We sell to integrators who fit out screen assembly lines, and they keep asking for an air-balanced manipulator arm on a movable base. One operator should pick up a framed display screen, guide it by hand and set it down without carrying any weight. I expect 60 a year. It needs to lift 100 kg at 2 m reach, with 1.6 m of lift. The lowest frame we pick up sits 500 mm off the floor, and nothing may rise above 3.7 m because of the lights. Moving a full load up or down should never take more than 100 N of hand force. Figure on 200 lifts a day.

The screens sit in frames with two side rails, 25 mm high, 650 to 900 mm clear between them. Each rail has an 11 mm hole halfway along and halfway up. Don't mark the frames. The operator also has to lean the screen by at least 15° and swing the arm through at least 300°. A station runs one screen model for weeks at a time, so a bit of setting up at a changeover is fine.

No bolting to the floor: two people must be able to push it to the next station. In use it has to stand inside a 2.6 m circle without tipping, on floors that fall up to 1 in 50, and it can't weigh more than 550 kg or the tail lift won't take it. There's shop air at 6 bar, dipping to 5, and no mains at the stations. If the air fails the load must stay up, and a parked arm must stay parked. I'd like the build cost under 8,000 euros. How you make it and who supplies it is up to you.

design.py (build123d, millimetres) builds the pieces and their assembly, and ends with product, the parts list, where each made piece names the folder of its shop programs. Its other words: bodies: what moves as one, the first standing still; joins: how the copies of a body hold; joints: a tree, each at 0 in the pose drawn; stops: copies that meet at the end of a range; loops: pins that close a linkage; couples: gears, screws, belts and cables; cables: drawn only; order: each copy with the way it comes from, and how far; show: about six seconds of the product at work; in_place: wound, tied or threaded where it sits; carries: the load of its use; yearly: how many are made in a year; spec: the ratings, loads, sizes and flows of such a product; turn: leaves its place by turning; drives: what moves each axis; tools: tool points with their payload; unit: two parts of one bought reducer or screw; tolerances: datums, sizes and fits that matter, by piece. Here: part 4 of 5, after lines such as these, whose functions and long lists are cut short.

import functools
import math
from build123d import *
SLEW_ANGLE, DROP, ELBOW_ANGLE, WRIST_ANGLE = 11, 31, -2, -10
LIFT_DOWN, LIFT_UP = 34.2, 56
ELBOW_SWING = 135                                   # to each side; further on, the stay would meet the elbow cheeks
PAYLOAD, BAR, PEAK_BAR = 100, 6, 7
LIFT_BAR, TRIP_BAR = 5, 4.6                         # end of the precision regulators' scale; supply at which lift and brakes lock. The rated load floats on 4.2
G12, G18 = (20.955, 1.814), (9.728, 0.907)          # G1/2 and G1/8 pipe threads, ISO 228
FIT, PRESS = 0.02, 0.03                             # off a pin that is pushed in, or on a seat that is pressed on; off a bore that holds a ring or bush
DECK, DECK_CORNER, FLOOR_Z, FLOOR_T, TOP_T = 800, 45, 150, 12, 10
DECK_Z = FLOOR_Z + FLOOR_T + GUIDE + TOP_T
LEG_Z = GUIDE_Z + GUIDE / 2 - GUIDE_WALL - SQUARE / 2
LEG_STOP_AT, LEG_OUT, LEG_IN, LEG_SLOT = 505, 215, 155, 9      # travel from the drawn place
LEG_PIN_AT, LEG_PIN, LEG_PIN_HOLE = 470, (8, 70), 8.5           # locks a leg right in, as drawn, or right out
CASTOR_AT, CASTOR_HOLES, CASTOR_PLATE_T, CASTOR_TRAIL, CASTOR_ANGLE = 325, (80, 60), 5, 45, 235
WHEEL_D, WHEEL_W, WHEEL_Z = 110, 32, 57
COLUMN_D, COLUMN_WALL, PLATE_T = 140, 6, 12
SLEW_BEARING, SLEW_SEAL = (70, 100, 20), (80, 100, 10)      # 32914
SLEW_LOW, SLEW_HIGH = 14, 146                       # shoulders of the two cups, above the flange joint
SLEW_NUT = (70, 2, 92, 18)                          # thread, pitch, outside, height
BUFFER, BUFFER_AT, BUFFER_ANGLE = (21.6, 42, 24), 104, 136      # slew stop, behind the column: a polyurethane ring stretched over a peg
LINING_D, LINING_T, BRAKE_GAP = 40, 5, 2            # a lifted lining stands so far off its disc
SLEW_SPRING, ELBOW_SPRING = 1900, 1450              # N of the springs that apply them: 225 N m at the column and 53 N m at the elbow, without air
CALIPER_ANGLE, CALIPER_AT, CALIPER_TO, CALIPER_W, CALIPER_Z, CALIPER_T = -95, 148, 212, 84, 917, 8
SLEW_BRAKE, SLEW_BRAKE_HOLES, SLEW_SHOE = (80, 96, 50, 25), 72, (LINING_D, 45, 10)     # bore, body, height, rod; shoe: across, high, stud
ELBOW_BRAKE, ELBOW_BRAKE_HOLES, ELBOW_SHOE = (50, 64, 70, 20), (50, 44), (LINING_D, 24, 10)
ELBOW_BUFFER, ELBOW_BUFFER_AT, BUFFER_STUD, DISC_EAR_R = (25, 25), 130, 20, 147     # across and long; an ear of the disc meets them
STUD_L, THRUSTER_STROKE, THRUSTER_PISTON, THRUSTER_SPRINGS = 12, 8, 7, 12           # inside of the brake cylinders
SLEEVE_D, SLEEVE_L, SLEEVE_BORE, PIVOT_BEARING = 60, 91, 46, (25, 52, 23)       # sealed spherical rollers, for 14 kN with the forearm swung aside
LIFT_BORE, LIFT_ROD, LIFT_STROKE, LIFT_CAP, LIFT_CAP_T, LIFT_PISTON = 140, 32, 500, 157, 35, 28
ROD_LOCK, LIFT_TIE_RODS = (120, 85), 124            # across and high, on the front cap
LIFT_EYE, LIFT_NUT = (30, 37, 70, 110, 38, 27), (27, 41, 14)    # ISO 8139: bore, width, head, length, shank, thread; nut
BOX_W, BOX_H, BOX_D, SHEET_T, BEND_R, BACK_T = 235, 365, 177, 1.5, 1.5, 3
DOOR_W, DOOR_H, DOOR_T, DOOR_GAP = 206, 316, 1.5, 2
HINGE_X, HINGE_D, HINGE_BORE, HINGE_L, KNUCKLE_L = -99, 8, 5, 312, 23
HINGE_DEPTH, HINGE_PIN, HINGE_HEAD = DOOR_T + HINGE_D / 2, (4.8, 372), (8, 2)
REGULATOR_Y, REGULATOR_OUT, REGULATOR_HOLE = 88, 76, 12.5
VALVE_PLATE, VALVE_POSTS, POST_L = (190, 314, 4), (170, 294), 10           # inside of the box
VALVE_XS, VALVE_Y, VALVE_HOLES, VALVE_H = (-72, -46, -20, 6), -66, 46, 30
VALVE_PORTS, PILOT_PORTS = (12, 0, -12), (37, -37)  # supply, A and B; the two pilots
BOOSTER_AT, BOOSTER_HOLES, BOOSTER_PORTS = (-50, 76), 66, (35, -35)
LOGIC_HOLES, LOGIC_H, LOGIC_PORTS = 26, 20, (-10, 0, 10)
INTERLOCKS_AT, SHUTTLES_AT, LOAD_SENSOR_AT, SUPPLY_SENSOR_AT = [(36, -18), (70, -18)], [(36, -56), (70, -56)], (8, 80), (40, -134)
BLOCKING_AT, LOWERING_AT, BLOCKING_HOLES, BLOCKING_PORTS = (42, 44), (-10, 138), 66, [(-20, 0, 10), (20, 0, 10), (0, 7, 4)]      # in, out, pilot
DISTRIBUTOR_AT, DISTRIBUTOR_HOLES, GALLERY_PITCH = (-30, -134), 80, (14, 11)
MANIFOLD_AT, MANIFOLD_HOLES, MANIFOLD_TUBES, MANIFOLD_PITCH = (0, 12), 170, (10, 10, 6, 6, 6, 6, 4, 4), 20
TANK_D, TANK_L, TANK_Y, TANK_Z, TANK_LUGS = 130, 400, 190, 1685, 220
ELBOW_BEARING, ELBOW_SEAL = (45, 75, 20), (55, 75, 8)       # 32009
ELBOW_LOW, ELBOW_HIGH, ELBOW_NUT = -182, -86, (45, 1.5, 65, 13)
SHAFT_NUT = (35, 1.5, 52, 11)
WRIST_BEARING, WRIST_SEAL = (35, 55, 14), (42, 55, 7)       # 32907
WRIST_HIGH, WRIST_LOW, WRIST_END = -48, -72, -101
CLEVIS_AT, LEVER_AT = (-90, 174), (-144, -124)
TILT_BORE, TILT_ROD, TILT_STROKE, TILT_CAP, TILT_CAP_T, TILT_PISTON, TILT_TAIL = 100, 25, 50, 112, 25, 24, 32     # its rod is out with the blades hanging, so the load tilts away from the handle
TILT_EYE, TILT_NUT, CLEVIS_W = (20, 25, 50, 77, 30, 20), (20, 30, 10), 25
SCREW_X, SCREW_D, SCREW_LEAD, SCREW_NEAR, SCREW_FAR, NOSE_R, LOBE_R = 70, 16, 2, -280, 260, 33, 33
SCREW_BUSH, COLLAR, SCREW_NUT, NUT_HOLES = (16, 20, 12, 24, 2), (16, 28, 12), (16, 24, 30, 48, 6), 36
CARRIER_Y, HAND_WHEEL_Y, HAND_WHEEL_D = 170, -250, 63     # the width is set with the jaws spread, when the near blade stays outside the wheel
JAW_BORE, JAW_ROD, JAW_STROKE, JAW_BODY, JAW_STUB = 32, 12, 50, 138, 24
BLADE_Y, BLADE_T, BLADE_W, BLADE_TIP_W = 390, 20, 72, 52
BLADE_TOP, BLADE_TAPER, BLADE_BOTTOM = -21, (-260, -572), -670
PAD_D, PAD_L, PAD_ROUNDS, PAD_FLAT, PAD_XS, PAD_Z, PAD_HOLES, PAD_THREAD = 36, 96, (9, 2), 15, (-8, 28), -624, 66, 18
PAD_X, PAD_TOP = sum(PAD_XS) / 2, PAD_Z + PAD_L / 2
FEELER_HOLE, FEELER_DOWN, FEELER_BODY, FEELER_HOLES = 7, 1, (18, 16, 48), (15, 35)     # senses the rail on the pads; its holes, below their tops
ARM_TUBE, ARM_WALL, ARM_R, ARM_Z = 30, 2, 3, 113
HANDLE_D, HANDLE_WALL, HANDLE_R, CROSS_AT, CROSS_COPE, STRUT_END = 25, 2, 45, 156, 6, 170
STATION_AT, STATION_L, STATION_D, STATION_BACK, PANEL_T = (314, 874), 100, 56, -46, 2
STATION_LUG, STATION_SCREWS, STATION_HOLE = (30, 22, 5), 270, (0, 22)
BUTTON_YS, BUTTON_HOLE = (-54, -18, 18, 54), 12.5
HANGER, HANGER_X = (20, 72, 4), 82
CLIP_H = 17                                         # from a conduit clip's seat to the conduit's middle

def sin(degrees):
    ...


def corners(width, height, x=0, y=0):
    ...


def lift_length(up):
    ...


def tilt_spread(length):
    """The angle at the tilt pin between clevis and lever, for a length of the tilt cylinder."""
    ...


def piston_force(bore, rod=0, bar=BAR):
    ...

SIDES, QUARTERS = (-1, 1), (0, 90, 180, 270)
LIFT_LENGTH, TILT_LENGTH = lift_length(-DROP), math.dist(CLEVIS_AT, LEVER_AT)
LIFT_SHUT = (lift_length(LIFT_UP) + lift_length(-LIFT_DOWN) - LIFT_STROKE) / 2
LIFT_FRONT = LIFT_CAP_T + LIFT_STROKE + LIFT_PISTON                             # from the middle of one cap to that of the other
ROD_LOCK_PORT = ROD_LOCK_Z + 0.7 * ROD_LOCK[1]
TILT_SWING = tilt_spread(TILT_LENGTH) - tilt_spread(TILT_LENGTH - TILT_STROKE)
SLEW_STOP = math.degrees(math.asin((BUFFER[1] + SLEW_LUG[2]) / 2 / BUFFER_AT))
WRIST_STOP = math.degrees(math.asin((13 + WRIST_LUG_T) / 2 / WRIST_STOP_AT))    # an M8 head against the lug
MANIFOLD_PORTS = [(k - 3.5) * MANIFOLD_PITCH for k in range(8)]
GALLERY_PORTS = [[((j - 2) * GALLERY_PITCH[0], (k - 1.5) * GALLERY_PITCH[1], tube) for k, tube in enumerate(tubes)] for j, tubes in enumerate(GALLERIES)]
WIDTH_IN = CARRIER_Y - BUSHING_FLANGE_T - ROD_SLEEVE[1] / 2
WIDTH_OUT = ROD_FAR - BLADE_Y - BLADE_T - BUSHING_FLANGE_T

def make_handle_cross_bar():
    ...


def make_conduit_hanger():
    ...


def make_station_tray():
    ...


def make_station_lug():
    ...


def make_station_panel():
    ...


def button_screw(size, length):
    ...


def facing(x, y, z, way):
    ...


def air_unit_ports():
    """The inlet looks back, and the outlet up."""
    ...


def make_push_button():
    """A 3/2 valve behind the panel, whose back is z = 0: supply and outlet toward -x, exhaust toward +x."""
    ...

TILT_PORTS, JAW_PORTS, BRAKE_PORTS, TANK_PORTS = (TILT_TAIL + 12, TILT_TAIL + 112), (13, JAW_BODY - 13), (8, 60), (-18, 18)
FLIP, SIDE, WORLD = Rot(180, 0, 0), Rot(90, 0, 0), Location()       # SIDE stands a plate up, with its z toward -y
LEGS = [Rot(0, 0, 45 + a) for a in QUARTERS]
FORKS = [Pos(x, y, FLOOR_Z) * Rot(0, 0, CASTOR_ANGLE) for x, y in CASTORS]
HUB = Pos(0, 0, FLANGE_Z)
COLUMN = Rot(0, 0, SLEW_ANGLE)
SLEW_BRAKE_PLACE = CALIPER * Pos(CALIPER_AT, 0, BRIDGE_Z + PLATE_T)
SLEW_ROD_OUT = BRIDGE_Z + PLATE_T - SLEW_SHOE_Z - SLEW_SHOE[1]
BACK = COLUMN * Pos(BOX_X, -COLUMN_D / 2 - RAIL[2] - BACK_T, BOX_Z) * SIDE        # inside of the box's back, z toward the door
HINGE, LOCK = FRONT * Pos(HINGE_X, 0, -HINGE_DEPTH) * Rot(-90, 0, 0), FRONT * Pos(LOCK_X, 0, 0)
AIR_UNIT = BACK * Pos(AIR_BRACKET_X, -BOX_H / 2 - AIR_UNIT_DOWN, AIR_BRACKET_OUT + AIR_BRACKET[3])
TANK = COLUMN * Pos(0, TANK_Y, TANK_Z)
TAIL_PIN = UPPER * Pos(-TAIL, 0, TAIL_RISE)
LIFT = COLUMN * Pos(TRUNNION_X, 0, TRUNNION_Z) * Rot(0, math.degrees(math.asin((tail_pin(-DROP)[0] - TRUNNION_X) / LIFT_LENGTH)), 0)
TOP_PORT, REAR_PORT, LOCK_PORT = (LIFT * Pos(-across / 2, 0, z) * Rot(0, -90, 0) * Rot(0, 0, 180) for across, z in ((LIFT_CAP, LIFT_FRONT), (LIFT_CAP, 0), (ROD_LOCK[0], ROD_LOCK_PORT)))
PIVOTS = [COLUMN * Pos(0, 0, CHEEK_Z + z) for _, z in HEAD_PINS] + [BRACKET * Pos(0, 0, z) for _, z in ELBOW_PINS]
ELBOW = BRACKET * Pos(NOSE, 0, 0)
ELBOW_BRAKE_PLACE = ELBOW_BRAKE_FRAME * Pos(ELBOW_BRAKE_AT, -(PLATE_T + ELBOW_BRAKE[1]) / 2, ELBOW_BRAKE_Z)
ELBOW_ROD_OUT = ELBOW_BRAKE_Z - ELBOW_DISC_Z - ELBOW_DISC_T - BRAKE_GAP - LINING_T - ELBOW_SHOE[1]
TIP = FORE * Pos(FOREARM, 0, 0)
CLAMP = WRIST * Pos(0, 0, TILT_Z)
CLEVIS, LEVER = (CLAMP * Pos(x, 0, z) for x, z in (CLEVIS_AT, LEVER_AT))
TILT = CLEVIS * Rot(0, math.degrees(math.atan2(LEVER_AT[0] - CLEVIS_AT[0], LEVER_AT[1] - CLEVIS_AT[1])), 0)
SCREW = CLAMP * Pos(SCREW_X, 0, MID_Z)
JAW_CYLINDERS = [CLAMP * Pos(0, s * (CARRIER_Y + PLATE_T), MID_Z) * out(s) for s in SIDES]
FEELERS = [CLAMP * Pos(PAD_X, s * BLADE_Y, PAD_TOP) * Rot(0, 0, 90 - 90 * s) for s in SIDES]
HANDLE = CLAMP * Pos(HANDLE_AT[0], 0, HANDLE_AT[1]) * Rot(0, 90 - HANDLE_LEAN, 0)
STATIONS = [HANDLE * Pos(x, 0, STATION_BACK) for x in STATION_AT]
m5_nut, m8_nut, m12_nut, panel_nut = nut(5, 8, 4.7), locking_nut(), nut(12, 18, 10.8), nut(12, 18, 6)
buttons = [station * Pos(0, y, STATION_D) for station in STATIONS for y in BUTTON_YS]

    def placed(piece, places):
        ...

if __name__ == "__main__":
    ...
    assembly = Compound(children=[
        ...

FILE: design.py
        HANDLE * Pos(CROSS_AT, 0, 0) * Rot(0, 0, 90) * Rot(90, 0, 0) * make_handle_cross_bar(),  # Handle cross bar-1
        CLAMP * Pos(HANGER_X, HANGER[2] - ARM_TUBE / 2 + ARM_R, ARM_Z - ARM_TUBE / 2) * SIDE * make_conduit_hanger(),  # Conduit hanger-1
        *placed(make_station_tray(), STATIONS),  # Station tray
        *placed(make_station_lug(), [station * Pos(0, s * STATION_SCREWS / 2, STATION_D - STATION_LUG[2]) for station in STATIONS for s in SIDES]),  # Station lug
        *placed(make_station_panel(), [station * Pos(0, 0, STATION_D) for station in STATIONS]),  # Station panel
        *placed(button_screw(5, 10), [station * Pos(0, s * STATION_SCREWS / 2, STATION_D + PANEL_T) for station in STATIONS for s in SIDES]),  # Station screw
        *placed(make_push_button(), buttons[:3] + buttons[4:7]),  # Push button
        *placed(make_push_button(), buttons[3::4]),  # Stop button
        *placed(panel_nut, [button * Pos(0, 0, PANEL_T) for button in buttons]),  # Button nut
    ])


# ---------------------------------------------------------------- the product
PAINT, BLACK, ZINC, BRIGHT, ALLOY = "#dad7ce paint", "blackened steel", "zinc steel", "chrome", "aluminium"
S235, S355, C45, DC01 = "mild steel S235", "structural steel S355", "steel C45", "steel DC01"
Z, DOWNWARD, NEAR, FAR, AHEAD, BEHIND = (0, 0, 1), (0, 0, -1), (0, -1, 0), (0, 1, 0), (1, 0, 0), (-1, 0, 0)


def point(frame, x=0, y=0, z=0):
    return [round(v, 3) for v in (frame * Pos(x, y, z)).position]


def way(frame, direction):
    return [round(v, 6) for v in ((frame * Pos(*direction)).position - frame.position).normalized()]


def n(name, *numbers):
    return [f"{name}-{k}" for k in numbers]


def every(name, count):
    return n(name, *range(1, count + 1))


def ones(names):
    return [f"{name}-1" for name in names.split(", ")]


def thread(male, d, pitch, start, end):
    return {"male": male, "d": d, "pitch": pitch, "from": list(start), "to": list(end)}


def along_z(male, d, pitch, start, end):
    return [thread(male, d, pitch, (0, 0, start), (0, 0, end))]


def made(names, material, finish, **more):
    return {name: {"folder": name.lower().replace(" ", "_"), "material": material, "finish": finish, **more} for name in names.split(", ")}


def bought(names, what, finish=BLACK, **more):
    return {name: {"bought": what, "finish": finish, **more} for name in names.split(", ")}


def unit(what, material, **parts):
    """A unit that is sold as one: for each of its pieces a finish, its grams and its threads."""
    return {name.replace("_", " "): {"bought": what, "material": material, "finish": spec[0], "grams": spec[1], **({"threads": spec[2]} if len(spec) > 2 else {})} for name, spec in parts.items()}


def lock_nut(name, size):
    return bought(name, f"self-locking shaft nut GUK M{size[0]}x{size[1]}", BLACK, material="steel", threads=along_z(False, size[0] - FIT, size[1], 0, size[3]))


def joined(kind, one, others):
    return [[one, other, kind] for other in others]


def paired(kind, these, those):
    return [[a, b, kind] for a, b in zip(these, those)]


def hinge(name, on, moves, frame, axis, limits=None, **more):
    return {"name": name, "type": "hinge", "on": on, "moves": moves, "at": point(frame), "axis": way(frame, axis), **({"range": [round(v, 2) for v in limits]} if limits else {}), **more}


def slide(name, on, moves, frame, axis, limits, **more):
    return {**hinge(name, on, moves, frame, axis, limits, **more), "type": "slide"}


def rating(usual):
    return {"rated": usual, "peak": round(usual * PEAK_BAR / BAR)}


def put(names, frame=WORLD, direction=Z, travel=100, **more):
    return {"put": [names] if isinstance(names, str) else names, "from": way(frame, direction), "travel": travel, **more}


def singly(names, *how, **more):
    return [put(name, *how, **more) for name in names]


def first(*names):
    return {"put": list(names)}


def group(name, *steps):
    return {"group": name, "steps": list(steps)}


def each_side(frame, travel, near, far, inward=False):
    """The two sides of a pair, each from its own side, or from the middle."""
    return [put(near, frame, FAR if inward else NEAR, travel), put(far, frame, NEAR if inward else FAR, travel)]


def hose(d, *stops, finish="black rubber"):
    """stops: (body, frame, point) or (body, frame, point, direction); elsewhere the hose runs on from point to point."""
    spots = [Vector(point(stop[1], *stop[2])) for stop in stops]
    runs = [(b - a).normalized() for a, b in zip(spots, spots[1:])]
    ways = [way(stop[1], stop[3]) if len(stop) > 3 else way(WORLD, before + after) for stop, before, after in zip(stops, runs[:1] + runs, runs + runs[-1:])]
    return {"d": d, "finish": finish, "through": [[stop[0], list(spot), direction] for stop, spot, direction in zip(stops, spots, ways)]}


def through(body, frame, *spots):
    return [(body, frame, *spot) if isinstance(spot[0], tuple) else (body, frame, spot) for spot in spots]


def leave(body, fitting):
    return body, fitting, (0, 0, 5), Z


def enter(body, fitting):
    return body, fitting, (0, 0, 5), DOWNWARD


def on_plate(at, x=0, y=0, z=LOGIC_H):
    """A fitting in the control box, as x, y and z from the box's back; they all point at the door."""
    return at[0] + x, at[1] + y, POST_L + VALVE_PLATE[2] + z


def valve_ports(at):
    return {name: on_plate(at, 0, y, VALVE_H) for name, y in zip("PAB", VALVE_PORTS)} | {name: on_plate(at, 0, y) for name, y in zip(("top", "bottom"), PILOT_PORTS)}


def jumper(d, start, end):
    """An arch from one fitting in the control box to another; where the lower precision regulator stands between them."""
    rise = min(max(start[2], end[2]) + 15 + min(math.dist(start[:2], end[:2]) / 2, 6 * d), BOX_D - 25)
    across = (end[0] - start[0], end[1] - start[1], 0)
    blocked = d == 4 and any(start[0] + t / 10 * across[0] > 24 and abs(start[1] + t / 10 * across[1] + REGULATOR_Y) < 27 for t in range(11))
    up, down = ([("column", BACK, (*spot[:2], REGULATOR_OUT + 20), direction)] * blocked for spot, direction in ((start, Z), (end, DOWNWARD)))
    top = ("column", BACK, ((start[0] + end[0]) / 2, (start[1] + end[1]) / 2, BOX_D - 35 if blocked else rise), across)
    return hose(d, leave("column", BACK * Pos(*start)), *up, top, *down, enter("column", BACK * Pos(*end)))


def to_floor(start, x, out):
    """From a fitting in the control box down to a grommet in its floor."""
    halfway = [((start[0] + x) / 2, min(start[1] - 30, -105), 120)] if start[1] > -110 else []
    return [leave("column", BACK * Pos(*start)), *through("column", BACK, (start[0], start[1] - 6 * bool(halfway), 102 if halfway else out - 15), *halfway, ((x, 6 - BOX_H / 2, out), NEAR))]


def out_of_box(start, grommet_at):
    return [*to_floor(start, *grommet_at), ("column", BACK, (grommet_at[0], -8 - BOX_H / 2, grommet_at[1]), NEAR)]


def to_button(station, y, z, s):
    """From the bundle at one end of a station to a fitting on that side of a button."""
    inward, height = (-s, 0, 0), STATION_D + z
    sideways = [((s * 30, 0.55 * y, height - 1), (-s * 0.15 * abs(y), y, 0))] if abs(y) > BUTTON_YS[2] else []
    return hose(4, *through("post", station, ((s * STATION_L / 2, y / 10, STATION_HOLE[1] + 4), inward), *sideways, ((s * 12, y, height), inward)), enter("post", station * facing(s * 2, y, height, (s, 0, 0))))


def to_cylinder(d, start, grommet_at, aside, *end):
    """The loop from the control box to the top of the lift cylinder; aside: how far behind the thick hose."""
    return hose(d, *out_of_box(start, grommet_at), *through("column", COLUMN, *[(x, y + aside, z) for x, y, z in LIFT_LOOP]), *end)


def to_feeler(s, side, port, aside):
    """A clear tube from the bundle to a feeler valve, tied along the back edge of its blade."""
    edge, y = -BLADE_W / 2 - 3, s * (BLADE_Y + 4 + aside)
    across = through("clamp frame", CLAMP, (-80 - aside, -60, -25), (-80 - aside, 70, -30)) if s > 0 else []
    down = through(f"{side} jaw", CLAMP, ((edge, y, -215), DOWNWARD), (edge, y, BLADE_TAPER[0]), (edge + 13, y, PAD_TOP + 115), (edge + 16, s * (BLADE_Y - 6), PAD_TOP + 75 + 2 * aside))
    return hose(4, *BRANCH, *across, (f"{side} carrier", CLAMP, (-115 - aside, s * (CARRIER_Y + 110), -95)), *down, enter(f"{side} jaw", FEELERS[s > 0] * Pos(s * port, -FEELER_BODY[1] / 2, 6)), finish="#d9d6cc plastic")


def along_clip(body, clip):
    return [(body, clip, (x, 0, CLIP_H), AHEAD) for x in (-12, 12)]


def pivot_parts(name, *pivots):
    return n(name, *[2 * k - 1 + side for k in pivots for side in (0, 1)])


def pin_set(*pivots):
    """All that stands still with the cheeks at these pivots."""
    return n("Pivot pin", *pivots) + n("Bearing spacer", *pivots) + [copy for name in ("Pivot bearing inner ring", "Side spacer", "Pivot washer", "Pivot screw") for copy in pivot_parts(name, *pivots)]


def bearings_in(k):
    """The two bearings of one pivot, with their spacers."""
    near, far = 2 * k - 1, 2 * k
    return [put([f"Pivot bearing outer ring-{near}", f"Pivot bearing inner ring-{near}"], COLUMN, NEAR, 30), put(f"Bearing spacer-{k}", COLUMN, FAR, 90),
            put([f"Pivot bearing outer ring-{far}", f"Pivot bearing inner ring-{far}"], COLUMN, FAR, 30), *each_side(COLUMN, 20, f"Side spacer-{near}", f"Side spacer-{far}")]


def pinned(frame, pin_name, washers, screws):
    return [put(pin_name, frame, NEAR, 140), *each_side(frame, 20, *washers), *each_side(frame, 40, *screws)]


def pivot_pinned(k):
    return pinned(COLUMN, f"Pivot pin-{k}", pivot_parts("Pivot washer", k), pivot_parts("Pivot screw", k))


def jaw_steps(k, s):
    """One carrier and one blade, each built aside and slid on the rods from its end."""
    outward, inward, bushings, screws = (0, s, 0), (0, -s, 0), (2 * k - 1, 2 * k), range(8 * k - 7, 8 * k + 1)
    return [group(f"carrier {k}", first(f"Carrier-{k}"), put(n("Carrier bushing", *bushings), CLAMP, inward, 50), put(n("Carrier bushing screw", *screws), CLAMP, inward, 25),
                  put([f"Jaw cylinder barrel-{k}", f"Jaw cylinder rod-{k}"], CLAMP, outward, 60), put(f"Jaw cylinder nut-{k}", CLAMP, inward, 25)),
            put(f"@carrier {k}", CLAMP, outward, 450), put(f"Width nut-{k}", CLAMP, outward, 440), put(n("Width nut screw", *bushings), CLAMP, outward, 25),
            *([put("Hand wheel-1", CLAMP, NEAR, 320), put("Collar set screw-3", CLAMP, AHEAD, 20)] if s < 0 else []),
            group(f"jaw {k}", first(f"Jaw blade-{k}"), put(bundled("Keeper pin", k, 3), CLAMP, outward, 30), put(f"Feeler valve-{k}", CLAMP, inward, 40), put(n("Feeler screw", *bushings), CLAMP, inward, 35),
                  put(n("Blade bushing", *bushings), CLAMP, outward, 90), put(n("Blade bushing screw", *screws), CLAMP, outward, 25),
                  put(f"Side bracket-{k}", CLAMP, outward, 20), put(n("Side bracket screw", *bushings), CLAMP, outward, 30),
                  *([put("Locating finger-1", CLAMP, inward, 20), put("Locating finger screw-1", CLAMP, outward, 25)] if s > 0 else []),
                  *[put(f"Jaw pad-{j}", CLAMP, outward, 50) for j in bushings], put(n("Pad screw", *range(4 * k - 3, 4 * k + 1)), CLAMP, inward, 45)),
            put(f"@jaw {k}", CLAMP, outward, 250), put(f"Blade screw-{k}", CLAMP, outward, 45), put(f"Tie bar-{k}", CLAMP, outward, 20), put(n("Tie bar screw", *bushings), CLAMP, outward, 30)]


def bundled(name, k, count):
    return n(name, *range(count * (k - 1) + 1, count * k + 1))


LEG_NUMBERS, SIDE_NAMES = (1, 2, 3, 4), {1: "near", 2: "far"}
SLEW_LUG_ANGLE = SLEW_ANGLE + CALIPER_ANGLE
SLEW_RANGE = (BUFFER_ANGLE - 360 - SLEW_LUG_ANGLE + SLEW_STOP, BUFFER_ANGLE - SLEW_LUG_ANGLE - SLEW_STOP)
ELBOW_RANGE = (-ELBOW_SWING - ELBOW_ANGLE, ELBOW_SWING - ELBOW_ANGLE)
WRIST_RANGE = (WRIST_STOP - 180 - WRIST_ANGLE, 180 - WRIST_STOP - WRIST_ANGLE)
WIDTH_RANGE = (-360 * WIDTH_IN / SCREW_LEAD, 360 * WIDTH_OUT / SCREW_LEAD)
DOOR_OPEN = 2 * math.degrees(math.atan((DOOR_W / 2 + DOOR_GAP + HINGE_X) / HINGE_DEPTH))
LIFT_TORQUE = round(piston_force(LIFT_BORE, LIFT_ROD, LIFT_BAR) * (lift_length(-1) - lift_length(1)) / math.radians(2) / 1000, -1)      # N m with the links level; lever and load fall away together toward the ends
TILT_TORQUE = round(piston_force(TILT_BORE, TILT_ROD) * math.hypot(*CLEVIS_AT) * math.hypot(*LEVER_AT) * sin(tilt_spread(TILT_LENGTH)) / TILT_LENGTH / 1000)

ON_PLATE = (ones("Selector valve, Brake valve, Jaw valve, Tilt valve, Load sensing valve, Supply sensing valve, Blocking valve, Lowering valve, Manifold, Distributor, Balance regulator")
            + every("Interlock valve", 2) + every("Shuttle valve", 2))
MANIFOLD = [on_plate(MANIFOLD_AT, x) for x in MANIFOLD_PORTS]
SELECTOR, BRAKE_VALVE, JAW_VALVE, TILT_VALVE = (valve_ports((x, VALVE_Y)) for x in VALVE_XS)
MAY_LIFT, MAY_LET_GO, BALANCED, KEEP_GRIP, LOAD_SENSOR, SUPPLY_SENSOR = ([on_plate(at, x) for x in LOGIC_PORTS] for at in (*INTERLOCKS_AT, *SHUTTLES_AT, LOAD_SENSOR_AT, SUPPLY_SENSOR_AT))     # a logic valve's outlet is its middle port
DRIVE_AIR, EMPTY, RUN, PRESENT, SET_DOWN = ([on_plate(DISTRIBUTOR_AT, x, y) for x, y, _ in gallery] for gallery in GALLERY_PORTS)
BLOCKING, LOWERING = ([on_plate(at, x, y) for x, y, _ in BLOCKING_PORTS] for at in (BLOCKING_AT, LOWERING_AT))
BOOSTER = [on_plate(BOOSTER_AT, 0, y) for y in BOOSTER_PORTS] + [on_plate(BOOSTER_AT, z=VALVE_H)]
SETTINGS = [[(BOX_W / 2 - SHEET_T - 68, s * REGULATOR_Y + side * 10, REGULATOR_OUT + 21) for side in SIDES] for s in SIDES]
TANK_IN, TANK_OUT = (TANK * facing(x, 0, -TANK_L / 2, DOWNWARD) for x in reversed(TANK_PORTS))
AIR_IN, AIR_OUT = (AIR_UNIT * port for port in air_unit_ports())
LIFT_PORT, GAUGE_PORT, RELEASE_PORT = TOP_PORT * facing(14, 0, 28, AHEAD), TOP_PORT * facing(0, 14, 14, FAR), LOCK_PORT * facing(12, 0, 76, AHEAD)
LIFT_LOOP = [(-85, -205, 1352), (-188, -180, 1256), (-284, -150, 1352), (-346, -112, 1560)]
BRANCH = through("post", CLAMP, (6, -60, 58), (10, -88, 6), (-36, -90, -24))       # where the cylinders' tubes leave the bundle

product = {
    "name": "Pneumatic balancing manipulator arm for screens",
    "yearly": 60,
    "pieces": {
        **made("Deck floor, Deck top, Deck skirt, Cross member, Outrigger guide, Tube cap, Push handle, Push handle foot, Push handle gusset, Pedestal foot, Foot gusset, Top gusset, "
               "Caliper plate, Caliper guide, Tank saddle, Box rail, Cradle gusset, Head spacer, Elbow cap, "
               "Tie bar, Post pad, Arm plate, Conduit hanger, Station lug, Carrier, Slew brake shoe, Elbow brake shoe", S235, PAINT),
        **made("Outrigger, Pedestal tube, Hub flange, Slewing hub, Slewing spindle, Column tube, Head plate, Head cheek, Cylinder cradle, Upper link, Lower link, Pivot sleeve, Elbow cheek, Elbow housing, "
               "Forearm root, Forearm tube, Forearm flange, Wrist housing, Post cup, Post, Tilt sleeve, Clevis ear, Frame plate, Rod sleeve, "
               "Elbow brake bracket, Wrist stop lug, Grip plate, Side bracket, Locating finger, Handle arm, Handle strut, Handle bow, Handle cross bar, "
               "Link doubler, Slew stop lug, Slew brake disc, Elbow brake disc, Caliper bridge, Caliper jaw", S355, PAINT),
        **made("Wrist shaft", C45, PAINT), **made("Elbow spindle", "alloy steel 42CrMo4", BLACK), **made("Pivot pin, Tail pin, Tilt pin, Clevis pin, Slew stop peg, Caliper sleeve", C45, BLACK),
        **made("Bearing spacer, Side spacer, Eye spacer, Stop sleeve", S235, BLACK), **made("Guide rod", "hardened shaft steel", BRIGHT),
        **made("Box body, Box back, Box door, Door stop", DC01, "#b4b3a2 paint"), **made("Hinge tube, Hinge knuckle", S235, "#b4b3a2 paint"), **made("Hinge pin", S235, ZINC),
        **made("Station tray", DC01, PAINT), **made("Air unit bracket", DC01, "#55585a paint"), **made("Valve plate", DC01, ZINC), **made("Station panel, Keeper pin", "stainless steel 304", "stainless steel"),
        **made("Jaw blade", "aluminium 6061-T6", "#cfccc4 paint"), **made("Jaw pad", "acetal (POM)", "#efe8da plastic"),

        **bought("Castor screw, Push handle screw, Box screw", "ISO4762 M8x16"), **bought("Tank screw, Tie bar screw, Arm screw", "ISO4762 M8x20"), **bought("Head spacer screw", "ISO4762 M8x25", ZINC),
        **bought("Wrist bolt, Cup bolt", "ISO4762 M8x35"), **bought("Blade screw", "ISO4762 M6x30"), **bought("Caliper bolt", "ISO4762 M10x80"), **bought("Grip bolt", "ISO4762 M8x80"), **bought("Wrist stop screw", "ISO4762 M8x10"),
        **bought("Pedestal bolt", "ISO4762 M16x50"), **bought("Hub bolt, Head bolt, Sleeve bolt", "ISO4762 M12x40"), **bought("Tail screw", "ISO4762 M12x20", ZINC), **bought("Trunnion block screw", "ISO4762 M10x40"),
        **bought("Slew brake screw", "ISO4762 M6x50"), **bought("Side bracket screw, Elbow brake screw", "ISO4762 M6x20"), **bought("Locating finger screw", "ISO4762 M6x16"),
        **bought("Width nut screw, Blade bushing screw", "ISO4762 M5x16"), **bought("Carrier bushing screw", "ISO4762 M5x12"), **bought("Pad screw", "ISO4762 M5x35"),
        **bought("Pilot valve screw", "ISO4762 M4x35"), **bought("Logic valve screw, Feeler screw", "ISO4762 M4x25"), **bought("Balance regulator screw", "ISO4762 M4x8"),
        **bought("Pivot screw", "ISO7380 M10x20", BRIGHT), **bought("Tilt pin screw", "ISO7380 M8x16", ZINC),
        **bought("Lock cam screw, Valve plate screw, Air bracket screw, Station screw", "ISO7380 M5x10", ZINC), **bought("Air unit screw", "ISO7380 M5x12", ZINC),
        **bought("Clip screw", "ISO7380 M4x8", ZINC), **bought("Standoff nut, Air bracket nut, Air unit nut", "ISO4032 M5", ZINC),
        **bought("Outrigger stop screw", "ISO7380 M8x20", ZINC), **bought("Disc screw", "ISO10642 M6x20"), **bought("Elbow disc screw", "ISO10642 M8x20"), **bought("Rod set screw, Collar set screw", "ISO4026 M6x6"),
        **bought("Hub nut, Head nut, Sleeve nut", "ISO4032 M12"), **bought("Wrist nut, Cup nut, Grip nut", "ISO7040 M8"), **bought("Regulator nut, Button nut", "ISO4035 M12x1", BRIGHT),
        **bought("Pedestal washer", "ISO7089 M16"), **bought("Hub washer", "ISO7089 M12"), **bought("Peg nut", "ISO4032 M16"),
        **bought("Outrigger locking pin", f"steel locking pin {LEG_PIN[0]} x {LEG_PIN[1]} with knob", ZINC, material="steel"),
        **bought("Pivot washer", "large washer ISO 7093 M10", BRIGHT, material="steel"), **bought("Tail washer", "large washer ISO 7093 M12", ZINC, material="steel"),
        **bought("Tilt pin washer", "large washer ISO 7093 M8", ZINC, material="steel"), **bought("Hinge pin washer", "push-on retaining clip for a 4.8 mm pin", ZINC, material="spring steel"),
        **bought("Weld nut", "plain mild steel nut M20 for welding, sizes of ISO 4032", PAINT, material=S235, threads=along_z(False, 20, 2.5, 0, 18)),
        **bought("Eye bolt nut", "weld nut DIN 929 M8", PAINT, material=S235, threads=along_z(False, 8, 1.25, 0, 6.5)),
        **bought("Tilt rod nut", "ISO4035 M20x1.5", ZINC), **bought("Lift rod nut", "piston rod nut M27x2", ZINC, material="steel", threads=along_z(False, 27, 2, 0, LIFT_NUT[2])),
        **bought("Jaw cylinder nut", "cylinder mounting nut M24x2", ZINC, material="steel", threads=along_z(False, JAW_STUB, 2, 0, 10)),
        **lock_nut("Slew lock nut", SLEW_NUT), **lock_nut("Elbow lock nut", ELBOW_NUT), **lock_nut("Shaft lock nut", SHAFT_NUT),
        **bought("Standoff", "hexagon spacer M5x10, male and female", "brass", material="brass", threads=along_z(True, 5, 0.8, 0, -8) + along_z(False, 5, 0.8, POST_L, POST_L - 8)),
        **bought("Grease nipple", "grease nipple DIN 71412 M6", ZINC, material="steel", threads=along_z(True, 6, 1, 0, -6)),

        **unit("sealed spherical roller bearing BS2-2205-2RS, 25x52x23, 44 kN static", "bearing steel", Pivot_bearing_outer_ring=("steel", 110), Pivot_bearing_inner_ring=("steel", 110)),
        **unit("taper roller bearing 32914, 70x100x20", "bearing steel", Slew_bearing_cup=("steel", 160), Slew_bearing_cone=("steel", 330)),
        **unit("taper roller bearing 32009, 45x75x20", "bearing steel", Elbow_bearing_cup=("steel", 110), Elbow_bearing_cone=("steel", 230)),
        **unit("taper roller bearing 32907, 35x55x14", "bearing steel", Wrist_bearing_cup=("steel", 40), Wrist_bearing_cone=("steel", 80)),
        **bought("Slew seal", "shaft lip seal 80x100x10", "black rubber", material="rubber NBR"), **bought("Elbow seal", "shaft lip seal 55x75x8", "black rubber", material="rubber NBR"),
        **bought("Wrist seal", "shaft lip seal 42x55x7", "black rubber", material="rubber NBR"), **bought("Slew buffer", "polyurethane spring ring 21.6x42x24, 90 Shore A", "black rubber", material="TPU"),
        **bought("Stud buffer", "polyurethane buffer 25x25 with steel end plates and a stud M8x20", "black rubber", material="TPU", grams=35, threads=along_z(True, 8, 1.25, 0, -BUFFER_STUD)),
        **bought("Tapped buffer", "polyurethane buffer 25x25 with steel end plates, tapped M8", "black rubber", material="TPU", grams=28, threads=along_z(False, 8, 1.25, 0, BUFFER_STUD - PLATE_T + 2)),
        **bought("Slew brake lining, Elbow brake lining", "moulded brake friction puck 40 x 5, friction coefficient 0.4 on dry steel", "#4a4036 plastic", material="bakelite", grams=13),
        **bought("Tilt bush", "flanged sintered bronze bush 20x26x20", "bronze", material="sintered bronze"), **bought("Screw bush", "flanged sintered bronze bush 16x20x12", "bronze", material="sintered bronze"),
        **unit("plain linear bushing 25x40x83, round flange, lined with graphite bronze", "steel", Blade_bushing=("steel", 600)),
        **unit("plain linear bushing 25x40x59, square flange, lined with graphite bronze", "steel", Carrier_bushing=("steel", 420)),
        **unit("twin lead screw Tr16x2, right and left hand, with two bronze nuts", "steel", Width_screw=(BLACK, 780), Width_nut=("#d9d2bd paint", 110)),
        **bought("Screw collar", "shaft collar DIN 705 A16", ZINC, material="steel", threads=[thread(False, 6, 1, (COLLAR[1] / 2, 0, COLLAR[2] / 2), (COLLAR[0] / 2, 0, COLLAR[2] / 2))]),
        **unit("spoked hand wheel 63, bore 12", "steel", Hand_wheel=(BRIGHT, 220, [thread(False, 6, 1, (12, 0, 8), (6, 0, 8))])),
        **unit("swivel castor 110 with brake, 250 kg", "steel", Castor_plate=(ZINC, 450), Castor_fork=("#66665f paint", 750), Castor_wheel=("#2e2c2c plastic", 600)),
        **unit("levelling foot M20, pad 100, 1500 kg", "steel", Foot_stem=(BLACK, 520, along_z(True, 20, 2.5, 44, 206)), Foot_pad=(BRIGHT, 380)),

        **unit(f"air cylinder {LIFT_BORE} bore x {LIFT_STROKE} stroke, low friction, cushioned, rear trunnions, with a spring-applied rod lock that holds 9 kN both ways and lifts at 3.5 bar", "aluminium",
               Lift_cylinder_barrel=(ALLOY, 13200, [*[thread(False, *G12, (-LIFT_CAP / 2, 0, z), (16 - LIFT_CAP / 2, 0, z)) for z in (0, LIFT_FRONT)],
                                                    thread(False, *G18, (-ROD_LOCK[0] / 2, 0, ROD_LOCK_PORT), (10 - ROD_LOCK[0] / 2, 0, ROD_LOCK_PORT))]),
               Lift_cylinder_rod=(BRIGHT, 5700, along_z(True, 27, 2, -LIFT_EYE[3] - LIFT_NUT[2] - 2, 52 - LIFT_EYE[3] - LIFT_NUT[2]))),
        **unit("rod eye ISO 8139 M27x2", "steel", Lift_rod_eye=(ZINC, 1100, along_z(False, 27, 2, -LIFT_EYE[3], -0.58 * LIFT_EYE[3]))),
        **unit("trunnion bearing block, bore 25, with bronze bush and greaser", "steel", Trunnion_block=("#e4e2da paint", 380)),
        **unit("hose burst valve G1/2, shuts on too fast a flow out of the cylinder, with a gauge port on the cylinder's side", "brass", Hose_burst_valve=("#6a6460 paint", 220, along_z(True, *G12, 0, -12))),
        **unit("quick exhaust valve G1/8 with silencer", "aluminium", Quick_exhaust_valve=("#8f8b84 paint", 150, along_z(True, *G18, 0, -8))),
        **unit("silencer G1/2 with throttle", "sintered bronze", Silencer=("bronze", 40, along_z(True, *G12, 0, -12))),
        **unit(f"compact air cylinder {TILT_BORE} bore x {TILT_STROKE} stroke, rear eye 20 x 25, with throttles and pilot check valve", "aluminium", Tilt_cylinder_barrel=("#8f8b84 paint", 3000),
               Tilt_cylinder_rod=(BRIGHT, 1000, along_z(True, 20, 1.5, -TILT_EYE[3] - TILT_NUT[2] - 2, 38 - TILT_EYE[3] - TILT_NUT[2]))),
        **unit("rod eye ISO 8139 M20x1.5", "steel", Tilt_rod_eye=(ZINC, 380, along_z(False, 20, 1.5, -TILT_EYE[3], -0.58 * TILT_EYE[3]))),
        **unit(f"round air cylinder {JAW_BORE} bore x {JAW_STROKE} stroke, with throttles and pilot check valve", "stainless steel",
               Jaw_cylinder_barrel=("stainless steel", 330, along_z(True, JAW_STUB, 2, 0, -26)), Jaw_cylinder_rod=(BRIGHT, 130, along_z(False, 6, 1, BLADE_Y - CARRIER_Y - PLATE_T, BLADE_Y - CARRIER_Y - PLATE_T - 14))),
        **unit(f"brake thruster, air cylinder {SLEW_BRAKE[0]} bore x {THRUSTER_STROKE} stroke, applied by disc springs with {SLEW_SPRING} N, lifted by 4.2 bar", "aluminium", Slew_brake_cylinder=("#b9b3aa paint", 1100),
               Slew_brake_piston=(BRIGHT, 330, along_z(False, SLEW_SHOE[2], 1.5, -SLEW_ROD_OUT, STUD_L + 3 - SLEW_ROD_OUT))),
        **unit(f"brake thruster, tandem air cylinder {ELBOW_BRAKE[0]} bore x {THRUSTER_STROKE} stroke, applied by disc springs with {ELBOW_SPRING} N and by air on one piston, lifted by 4.4 bar on both", "aluminium",
               Elbow_brake_cylinder=("#b9b3aa paint", 640, [thread(False, 6, 1, (x, ELBOW_BRAKE[1] / 2, z), (x, ELBOW_BRAKE[1] / 2 - 10, z)) for x, z in corners(*ELBOW_BRAKE_HOLES, 0, ELBOW_BRAKE[2] / 2)]),
               Elbow_brake_piston=(BRIGHT, 290, along_z(False, ELBOW_SHOE[2], 1.5, -ELBOW_ROD_OUT, STUD_L + 3 - ELBOW_ROD_OUT))),
        **unit("air tank 4.5 l, 10 bar, with inlet check valve, relief valve and drain", "steel", Air_tank=(PAINT, 4200)),
        **unit("air service unit G3/8: shut-off, filter 40 um, regulator with gauge, mist separator", "aluminium", Air_service_unit=("#d5d2c6 paint", 1010), Filter_bowl=("#a39a8a plastic", 70)),
        **unit(f"precision regulator 0.1 to {LIFT_BAR} bar, panel mounted", "aluminium", Precision_regulator=(ALLOY, 260, along_z(True, 12, 1, 0, 10))),
        **unit("pilot-operated relieving regulator G3/8", "aluminium", Balance_regulator=(ALLOY, 380)), **unit("3/2 valve G1/4, any way of flow, spring return, with two air pilots, of which the returning one is dominant", "aluminium", Selector_valve=(ALLOY, 140)),
        **unit("5/2 air-piloted valve G1/4, spring return", "aluminium", Brake_valve=(ALLOY, 150)), **unit("5/2 impulse valve G1/4, which changes over at each pilot pulse", "aluminium", Tilt_valve=(ALLOY, 170)),
        **unit("5/2 memory valve G1/4 with two air pilots, one of them dominant", "aluminium", Jaw_valve=(ALLOY, 160)),
        **unit("air-piloted 2/2 blocking valve G3/8, shut without pilot air", "aluminium", Blocking_valve=(ALLOY, 150)),
        **unit("air-piloted 2/2 valve G3/8, open without pilot air, with a metered bypass", "aluminium", Lowering_valve=(ALLOY, 160)),
        **unit(f"adjustable 3/2 pressure sequence valve, set to vent its outlet below {TRIP_BAR} bar, 4 mm push-in", "aluminium", Supply_sensing_valve=(ALLOY, 60)),
        **unit("shuttle (OR) valve, 4 mm push-in", "aluminium", Shuttle_valve=(ALLOY, 50)), **unit("push-in distributor block, 5 galleries", "aluminium", Distributor=(ALLOY, 210)),
        **unit("miniature 3/2 lever valve, normally shut, 4 mm push-in", "aluminium", Feeler_valve=("#cfccc4 paint", 40)),
        **unit("adjustable pressure-sensing valve, open below its setting, 4 mm push-in", "aluminium", Load_sensing_valve=(ALLOY, 60)), **unit("two-pressure (AND) valve, 4 mm push-in", "aluminium", Interlock_valve=(ALLOY, 55)),
        **unit("air manifold, 8 ways", "aluminium", Manifold=(ALLOY, 130)), **unit("3/2 push-button air valve, normally shut, spring return, M12 panel mount", "brass", Push_button=(BRIGHT, 45, along_z(True, 12, 1, 0, 9))),
        **unit("3/2 stop-button air valve, normally open, latching, red, M12 panel mount", "brass", Stop_button=("#c0281e plastic", 45, along_z(True, 12, 1, 0, 9))),

        **unit("cabinet cam lock 19 mm with key", "zinc", Lock_housing=(BRIGHT, 35, along_z(True, 19, 1, 0, -16)), Lock_plug=(BRIGHT, 20, along_z(False, 5, 0.8, -17, -7))),
        **bought("Lock nut", "nut of the cam lock, M19x1", ZINC, material="steel", threads=along_z(False, 19, 1, 0, 4)), **bought("Lock cam", "cranked cam 44 of the cam lock", ZINC, material="steel"),
        **bought("Conduit grommet", "rubber grommet 21x28x1.5", "black rubber", material="rubber NBR"), **bought("Tube grommet", "rubber grommet 11x18x1.5", "black rubber", material="rubber NBR"),
        **bought("Blind grommet", "rubber blind grommet 28x1.5", "black rubber", material="rubber NBR"), **bought("Conduit clip", "conduit clip 20", "black plastic", material="PA6"),
        **bought("Eye bolt", "eye bolt M8x30", ZINC, material="steel", threads=along_z(True, 8, 1.25, 0, -30)), **bought("Stay rope", "steel wire rope 3 mm, 7x7, with two thimbles", ZINC, material="steel"),
        **bought("Turnbuckle", "turnbuckle DIN 1480 M6, hook and eye", "steel", material="steel"), **bought("Rope clip", "wire rope clip DIN 741, 3 mm", ZINC, material="steel"),
    },

    "bodies": {
        "base": ["Deck floor-1"],
        **{f"outrigger {k}": [f"{name}-{k}" for name in ("Outrigger", "Tube cap", "Weld nut", "Foot stem", "Foot pad")] for k in LEG_NUMBERS},
        **{f"locking pin {k}": [f"Outrigger locking pin-{k}"] for k in LEG_NUMBERS},
        **{f"castor {k}": [f"Castor fork-{k}"] for k in LEG_NUMBERS}, **{f"wheel {k}": [f"Castor wheel-{k}"] for k in LEG_NUMBERS},
        "column": ones("Column tube, Slewing spindle, Slew lock nut, Caliper plate, Slew stop lug, Caliper guide, Cylinder cradle, Cradle gusset, Air tank, "
                       "Box back, Box body, Hinge pin, Hinge pin washer, Valve plate, Conduit grommet, Air unit bracket, Air service unit") + ON_PLATE
        + [copy for names, count in (("Slew bearing cone, Head plate, Head cheek, Head spacer, Trunnion block, Tank saddle, Box rail, Door stop, Hinge knuckle, "
                                      "Balance regulator screw, Precision regulator, Regulator nut, Air bracket screw, Air bracket nut, Air unit screw, Air unit nut, Filter bowl", 2),
                                     ("Head bolt, Head nut, Head spacer screw, Trunnion block screw, Tank screw, Box screw, Standoff, Standoff nut, Valve plate screw, Tube grommet", 4),
                                     ("Pilot valve screw", 8), ("Logic valve screw", 20)) for name in names.split(", ") for copy in every(name, count)] + pin_set(1, 2),
        "door": ones("Box door, Hinge tube, Lock housing, Lock nut"), "lock": ones("Lock plug, Lock cam, Lock cam screw"),
        "caliper": ones("Caliper bridge, Caliper jaw, Slew brake lining, Slew brake cylinder") + every("Caliper sleeve", 2) + every("Caliper bolt", 2) + every("Slew brake screw", 4),
        "slew brake": ones("Slew brake piston, Slew brake shoe") + ["Slew brake lining-2"],
        "lift barrel": ones("Lift cylinder barrel, Hose burst valve, Silencer, Quick exhaust valve"), "lift rod": ones("Lift cylinder rod, Lift rod eye, Lift rod nut"),
        "upper link": ones("Upper link, Tail pin, Stop sleeve, Sleeve bolt, Sleeve nut") + every("Link doubler", 2) + n("Pivot sleeve", 1, 3) + pivot_parts("Pivot bearing outer ring", 1, 3) + every("Tail washer", 2) + every("Tail screw", 2),
        "lower link": ["Lower link-1"] + n("Pivot sleeve", 2, 4) + pivot_parts("Pivot bearing outer ring", 2, 4) + n("Conduit clip", 1, 2) + n("Clip screw", 1, 2),
        "elbow": ones("Elbow housing, Elbow seal, Elbow brake bracket, Elbow brake cylinder, Stud buffer, Tapped buffer") + every("Elbow cheek", 2) + every("Elbow bearing cup", 2) + every("Elbow brake screw", 4) + ["Grease nipple-2"] + pin_set(3, 4),
        "elbow brake": ones("Elbow brake piston, Elbow brake shoe, Elbow brake lining"),
        "forearm": ones("Forearm tube, Forearm root, Elbow spindle, Shaft lock nut, Elbow cap, Elbow brake disc, Stay rope, Turnbuckle, Eye bolt nut, Forearm flange, Wrist shaft, Wrist stop screw") + ["Tube cap-5"]
        + [copy for name in ("Elbow bearing cone", "Elbow lock nut", "Eye bolt", "Wrist bearing cone") for copy in every(name, 2)]
        + every("Elbow disc screw", 4) + every("Rope clip", 5) + every("Wrist bolt", 6) + every("Wrist nut", 6) + n("Conduit clip", 3, 4, 5) + n("Clip screw", 3, 4, 5),
        "post": ones("Post, Wrist housing, Wrist seal, Wrist stop lug, Post cup, Tilt sleeve, Clevis pin, Post pad, Arm plate, Handle arm, Handle strut, Handle cross bar, Conduit hanger")
        + [copy for names, count in (("Wrist bearing cup, Tilt bush, Grip plate, Clevis ear, Handle bow, Station tray, Station panel, Stop button", 2), ("Grip bolt, Grip nut, Arm screw, Station lug, Station screw", 4),
                                     ("Cup bolt, Cup nut, Push button", 6), ("Button nut", 8)) for name in names.split(", ") for copy in every(name, count)]
        + n("Conduit grommet", 2, 3, 4) + ["Blind grommet-1"] + n("Tilt pin washer", 5, 6) + n("Tilt pin screw", 5, 6) + ["Conduit clip-6", "Clip screw-6"],
        "tilt barrel": ["Tilt cylinder barrel-1"], "tilt rod": ones("Tilt cylinder rod, Tilt rod eye, Tilt rod nut"),
        "clamp frame": [copy for names, count in (("Frame plate, Rod sleeve, Rod set screw, Tilt pin, Eye spacer, Guide rod, Tie bar, Screw bush", 2), ("Tilt pin washer, Tilt pin screw, Tie bar screw", 4))
                        for name in names.split(", ") for copy in every(name, count)],
        "width screw": ones("Width screw, Hand wheel") + every("Screw collar", 2) + every("Collar set screw", 3),
        **{f"{side} carrier": [f"{name}-{k}" for name in ("Carrier", "Width nut", "Jaw cylinder barrel", "Jaw cylinder nut")] + bundled("Carrier bushing", k, 2) + bundled("Carrier bushing screw", k, 8) + bundled("Width nut screw", k, 2)
           for k, side in SIDE_NAMES.items()},
        **{f"{side} jaw": [f"{name}-{k}" for name in ("Jaw blade", "Jaw cylinder rod", "Blade screw", "Side bracket", "Feeler valve")] + bundled("Blade bushing", k, 2) + bundled("Blade bushing screw", k, 8) + bundled("Side bracket screw", k, 2)
           + bundled("Jaw pad", k, 2) + bundled("Pad screw", k, 4) + bundled("Keeper pin", k, 3) + bundled("Feeler screw", k, 2) + (ones("Locating finger, Locating finger screw") if k == 2 else []) for k, side in SIDE_NAMES.items()},
    },

    # Welds are MAG fillets on plate and heavy tube, and TIG on the handles and the sheet of box and stations.
    # The screws of pins, stops, rods, blades and pads, the set screws, the brake shoes and the eye bolts go in with medium thread lock, which is not listed
    "joins": [
        *joined("weld", "Deck floor-1", every("Outrigger guide", 4) + every("Cross member", 4) + every("Deck skirt", 4)), *joined("weld", "Deck top-1", every("Deck skirt", 4) + every("Outrigger guide", 4)),
        *[[f"Cross member-{k}", f"Outrigger guide-{j}", "weld"] for k in LEG_NUMBERS for j in (k, (k - 2) % 4 + 1)],
        *paired("weld", every("Outrigger", 4) + ["Forearm tube-1"], every("Tube cap", 5)), *paired("weld", every("Outrigger", 4), every("Weld nut", 4)),
        *joined("weld", "Push handle-1", every("Push handle foot", 2) + every("Push handle gusset", 8)), *[join for k in (1, 2) for join in joined("weld", f"Push handle foot-{k}", bundled("Push handle gusset", k, 4))],
        *joined("weld", "Pedestal tube-1", ["Pedestal foot-1", "Hub flange-1"] + every("Foot gusset", 4) + every("Top gusset", 3)),
        *joined("weld", "Pedestal foot-1", every("Foot gusset", 4)), *joined("weld", "Hub flange-1", every("Top gusset", 3)), ["Slewing hub-1", "Hub flange-2", "weld"],
        *joined("press", "Slewing hub-1", every("Slew bearing cup", 2) + ["Slew seal-1"]), ["Slewing spindle-1", "Slew bearing cone-1", "press"], ["Slew buffer-1", "Slew stop peg-1", "press"],
        *joined("weld", "Column tube-1", ones("Slewing spindle, Head plate, Caliper plate, Slew stop lug, Cylinder cradle, Cradle gusset") + every("Tank saddle", 2) + every("Box rail", 2)),
        *joined("weld", "Caliper plate-1", ones("Slew stop lug, Caliper guide")), ["Cylinder cradle-1", "Cradle gusset-1", "weld"], *joined("weld", "Head plate-2", every("Head cheek", 2)),
        *paired("glue", ones("Caliper jaw, Slew brake shoe, Elbow brake shoe"), every("Slew brake lining", 2) + ["Elbow brake lining-1"]),
        *joined("weld", "Box body-1", ["Box back-1"] + every("Door stop", 2) + every("Hinge knuckle", 2)), ["Box door-1", "Hinge tube-1", "weld"], ["Hinge pin washer-1", "Hinge pin-1", "clamp"],      # its spring teeth bite the pin; they are not drawn
        *joined("snap", "Box body-1", ["Conduit grommet-1"] + every("Tube grommet", 4)), *joined("snap", "Station tray-1", n("Conduit grommet", 2, 3)), *joined("snap", "Station tray-2", ["Conduit grommet-4", "Blind grommet-1"]),
        *joined("weld", "Upper link-1", n("Pivot sleeve", 1, 3) + every("Link doubler", 2)), *joined("weld", "Pivot sleeve-1", every("Link doubler", 2)), *joined("weld", "Lower link-1", n("Pivot sleeve", 2, 4)),
        *[join for k in LEG_NUMBERS for join in joined("press", f"Pivot sleeve-{k}", pivot_parts("Pivot bearing outer ring", k))],
        *joined("weld", "Elbow housing-1", every("Elbow cheek", 2) + ["Elbow brake bracket-1"]), *joined("press", "Elbow housing-1", every("Elbow bearing cup", 2) + ["Elbow seal-1"]),
        ["Elbow spindle-1", "Elbow bearing cone-1", "press"], *joined("weld", "Forearm tube-1", ones("Forearm root, Forearm flange, Eye bolt nut")),
        ["Stay rope-1", "Eye bolt-1", "linked"], ["Stay rope-1", "Turnbuckle-1", "linked"], ["Turnbuckle-1", "Eye bolt-2", "linked"], *[[clip, "Stay rope-1", "clamp"] for clip in every("Rope clip", 5)],
        *joined("press", "Wrist housing-1", every("Wrist bearing cup", 2) + ["Wrist seal-1"]), ["Wrist housing-1", "Wrist stop lug-1", "weld"], ["Wrist shaft-1", "Wrist bearing cone-1", "press"],
        *joined("weld", "Post-1", ones("Post cup, Tilt sleeve, Post pad")), *joined("press", "Tilt sleeve-1", every("Tilt bush", 2)), *joined("weld", "Grip plate-1", every("Clevis ear", 2)),
        *[join for k in (1, 2) for join in joined("weld", f"Frame plate-{k}", every("Rod sleeve", 2))], *paired("press", every("Frame plate", 2), every("Screw bush", 2)),
        *[join for k in (1, 2) for join in joined("press", f"Jaw blade-{k}", bundled("Keeper pin", k, 3))],
        *joined("weld", "Handle arm-1", ones("Arm plate, Handle strut, Conduit hanger")), *joined("weld", "Handle strut-1", ones("Handle bow, Handle cross bar")),
        *joined("weld", "Handle bow-1", ["Handle bow-2", "Handle cross bar-1", "Station tray-1"]), ["Handle bow-2", "Station tray-2", "weld"],
        *[join for k in (1, 2) for join in joined("weld", f"Station tray-{k}", bundled("Station lug", k, 2))],
    ],

    "joints": [
        hinge("slew", "base", "column", HUB, Z, SLEW_RANGE, holds_by="hand"),       # steered by hand with its brake lifted, as drawn; at rest the brake holds it
        hinge("lift", "column", "upper link", PIVOTS[0], NEAR, (DROP - LIFT_DOWN, DROP + LIFT_UP)),
        hinge("lower pivot", "column", "lower link", PIVOTS[1], NEAR),
        hinge("levelling", "upper link", "elbow", PIVOTS[2], FAR),
        hinge("trunnion", "column", "lift barrel", LIFT, FAR),
        slide("lift stroke", "lift barrel", "lift rod", LIFT, Z, (LIFT_SHUT - LIFT_LENGTH, LIFT_SHUT + LIFT_STROKE - LIFT_LENGTH)),
        hinge("elbow", "elbow", "forearm", ELBOW, Z, ELBOW_RANGE, holds_by="hand"),  # likewise, with the elbow brake
        hinge("wrist", "forearm", "post", TIP, Z, WRIST_RANGE, holds_by="hand"),
        hinge("tilt", "post", "clamp frame", CLAMP, FAR, (0, TILT_SWING - 0.01)),
        hinge("clevis", "post", "tilt barrel", CLEVIS, FAR),
        slide("tilt stroke", "tilt barrel", "tilt rod", TILT, Z, (-TILT_STROKE, 0)),
        hinge("width", "clamp frame", "width screw", SCREW, FAR, WIDTH_RANGE),
        *[joint for (k, side), s in zip(SIDE_NAMES.items(), SIDES) for joint in (
            slide(f"{side} carrier", "clamp frame", f"{side} carrier", JAW_CYLINDERS[k - 1], Z, (-WIDTH_IN, WIDTH_OUT)),
            slide(f"{side} jaw", f"{side} carrier", f"{side} jaw", JAW_CYLINDERS[k - 1], Z, (-JAW_STROKE, 0)))],
        slide("caliper", "column", "caliper", SLEW_BRAKE_PLACE, Z, (0, BRAKE_GAP), holds_by="load"),      # when the shoe bears on the disc, the caliper rises until its jaw does too; lifted, it falls back
        slide("slew brake", "caliper", "slew brake", SLEW_BRAKE_PLACE, DOWNWARD, (0, 2 * BRAKE_GAP), after={"caliper": BRAKE_GAP}),
        slide("elbow brake", "elbow", "elbow brake", ELBOW_BRAKE_PLACE, DOWNWARD, (0, BRAKE_GAP)),
        hinge("door", "column", "door", HINGE, DOWNWARD, (0, DOOR_OPEN), after={"lock": 90}, holds_by="hand"),
        hinge("lock", "door", "lock", LOCK, Z, (0, 90), holds_by=["Lock plug-1", "Lock housing-1"]),
        *[joint for k, leg in zip(LEG_NUMBERS, LEGS) for joint in (
            slide(f"locking pin {k}", "base", f"locking pin {k}", leg * Pos(LEG_PIN_AT, 0, DECK_Z), Z, (0, LEG_PIN[1] + 5), loose=True),
            slide(f"outrigger {k}", "base", f"outrigger {k}", leg * Pos(LEG_STOP_AT, 0, LEG_Z), BEHIND, (-LEG_OUT, LEG_IN),
                  after={f"locking pin {k}": LEG_PIN[1] + 5}, holds_by=[f"Outrigger locking pin-{k}", f"Outrigger-{k}"]))],
        *[hinge(f"castor {k}", "base", f"castor {k}", fork, Z) for k, fork in zip(LEG_NUMBERS, FORKS)],
        *[hinge(f"wheel {k}", f"castor {k}", f"wheel {k}", fork * Pos(CASTOR_TRAIL, 0, WHEEL_Z - FLOOR_Z), FAR) for k, fork in zip(LEG_NUMBERS, FORKS)],
    ],
    "loops": [
        {"between": ["lower link", "elbow"], "at": point(PIVOTS[3]), "axis": way(COLUMN, FAR)},
        {"between": ["lift rod", "upper link"], "at": point(TAIL_PIN), "axis": way(COLUMN, FAR)},
        {"between": ["tilt rod", "clamp frame"], "at": point(LEVER), "axis": way(CLAMP, FAR)},
    ],
    "couples": [{"follows": f"{side} carrier", "drive": "width", "ratio": SCREW_LEAD / 360, "between": [f"Width nut-{k}", "Width screw-1"], "unit": True} for k, side in SIDE_NAMES.items()],
    "stops": [{"joint": joint, "at": round(at, 2), "between": between} for joint, at, between in (
        *[("slew", at, ["Slew stop lug-1", "Slew buffer-1"]) for at in SLEW_RANGE],
        *[("elbow", at, ["Elbow brake disc-1", buffer]) for buffer, at in zip(ones("Tapped buffer, Stud buffer"), ELBOW_RANGE)],
        ("caliper", 0, ["Caliper bridge-1", "Caliper plate-1"]), ("caliper", BRAKE_GAP, ["Slew brake lining-1", "Slew brake disc-1"]),
        *[("wrist", at, ["Wrist stop lug-1", "Wrist stop screw-1"]) for at in WRIST_RANGE],
        ("width", WIDTH_RANGE[0], ["Carrier bushing-1", "Rod sleeve-1"]), ("width", WIDTH_RANGE[1], ["Blade bushing-3", "Tie bar-2"]),
        ("door", 0, ["Box door-1", "Door stop-1"]), ("door", DOOR_OPEN, ["Box door-1", "Box body-1"]),
        *[(f"outrigger {k}", at, [f"Outrigger-{k}", f"Outrigger stop screw-{k}"]) for k in LEG_NUMBERS for at in (-LEG_OUT, LEG_IN)])],
    # Ratings are piston area times 6 and 7 bar; the lift's regulators give no more than 5. The brake cylinders are rated by what presses the lining on.
    "drives": [
        {"joint": "lift", "by": ones("Lift cylinder barrel, Lift cylinder rod"), "rated": LIFT_TORQUE, "peak": LIFT_TORQUE, "speed": 25, "brake": True},
        {"joint": "tilt", "by": ones("Tilt cylinder barrel, Tilt cylinder rod"), **rating(TILT_TORQUE), "speed": 20},
        *[{"joint": f"{side} jaw", "by": [f"Jaw cylinder barrel-{k}", f"Jaw cylinder rod-{k}"], **rating(piston_force(JAW_BORE)), "speed": 50} for k, side in SIDE_NAMES.items()],
        {"joint": "slew brake", "by": ones("Slew brake cylinder, Slew brake piston"), "rated": SLEW_SPRING, "peak": SLEW_SPRING, "speed": 10},
        {"joint": "elbow brake", "by": ones("Elbow brake cylinder, Elbow brake piston"), **{word: force + ELBOW_SPRING for word, force in rating(piston_force(ELBOW_BRAKE[0])).items()}, "speed": 10},
    ],
    "tools": [{"on": "Frame plate-1", "at": point(CLAMP, PAD_X, 0, PAD_Z), "payload_kg": PAYLOAD}],
    "carries": [{"on": every("Jaw pad", 4), "newtons": round(9.81 * PAYLOAD)}],
    "spec": {
        "grams": 430000,
        "flows": [{"of": "air", "bar": BAR, "in": point(TANK_IN, z=6), "out": point(TANK_OUT, z=6), "bore": 6},
                  {"of": "air", "bar": LIFT_BAR, "in": point(LIFT_PORT, z=6), "out": point(LIFT, -40, 0, LIFT_FRONT - LIFT_CAP_T), "bore": 6}],
    },
    "tolerances": {
        **{name: {"general": "ISO 2768-mK", "features": [{"at": [0, 0, z], "size": "JS7", "ra": 1.6} for z in seats]} for name, seats in (
            ("Slewing hub", (SLEW_LOW - 5, SLEW_HIGH + 5)), ("Elbow housing", (ELBOW_LOW - 5, ELBOW_HIGH + 5)), ("Wrist housing", (WRIST_LOW - 5, WRIST_HIGH + 5)),
            ("Pivot sleeve", [s * (SLEEVE_L / 2 - 10) for s in SIDES]))},
        **{name: {"general": "ISO 2768-mK", "features": [{"at": [bearing[0] / 2, 0, z], "size": [-0.01, 0.01], "ra": 0.8} for z in seats]} for name, bearing, seats in (
            ("Slewing spindle", SLEW_BEARING, (SLEW_LOW - 5, SLEW_HIGH + 5)), ("Elbow spindle", ELBOW_BEARING, (ELBOW_LOW - 5, ELBOW_HIGH + 5)),
            ("Wrist shaft", WRIST_BEARING, (WRIST_LOW - 5, WRIST_HIGH + 5)))},
    },
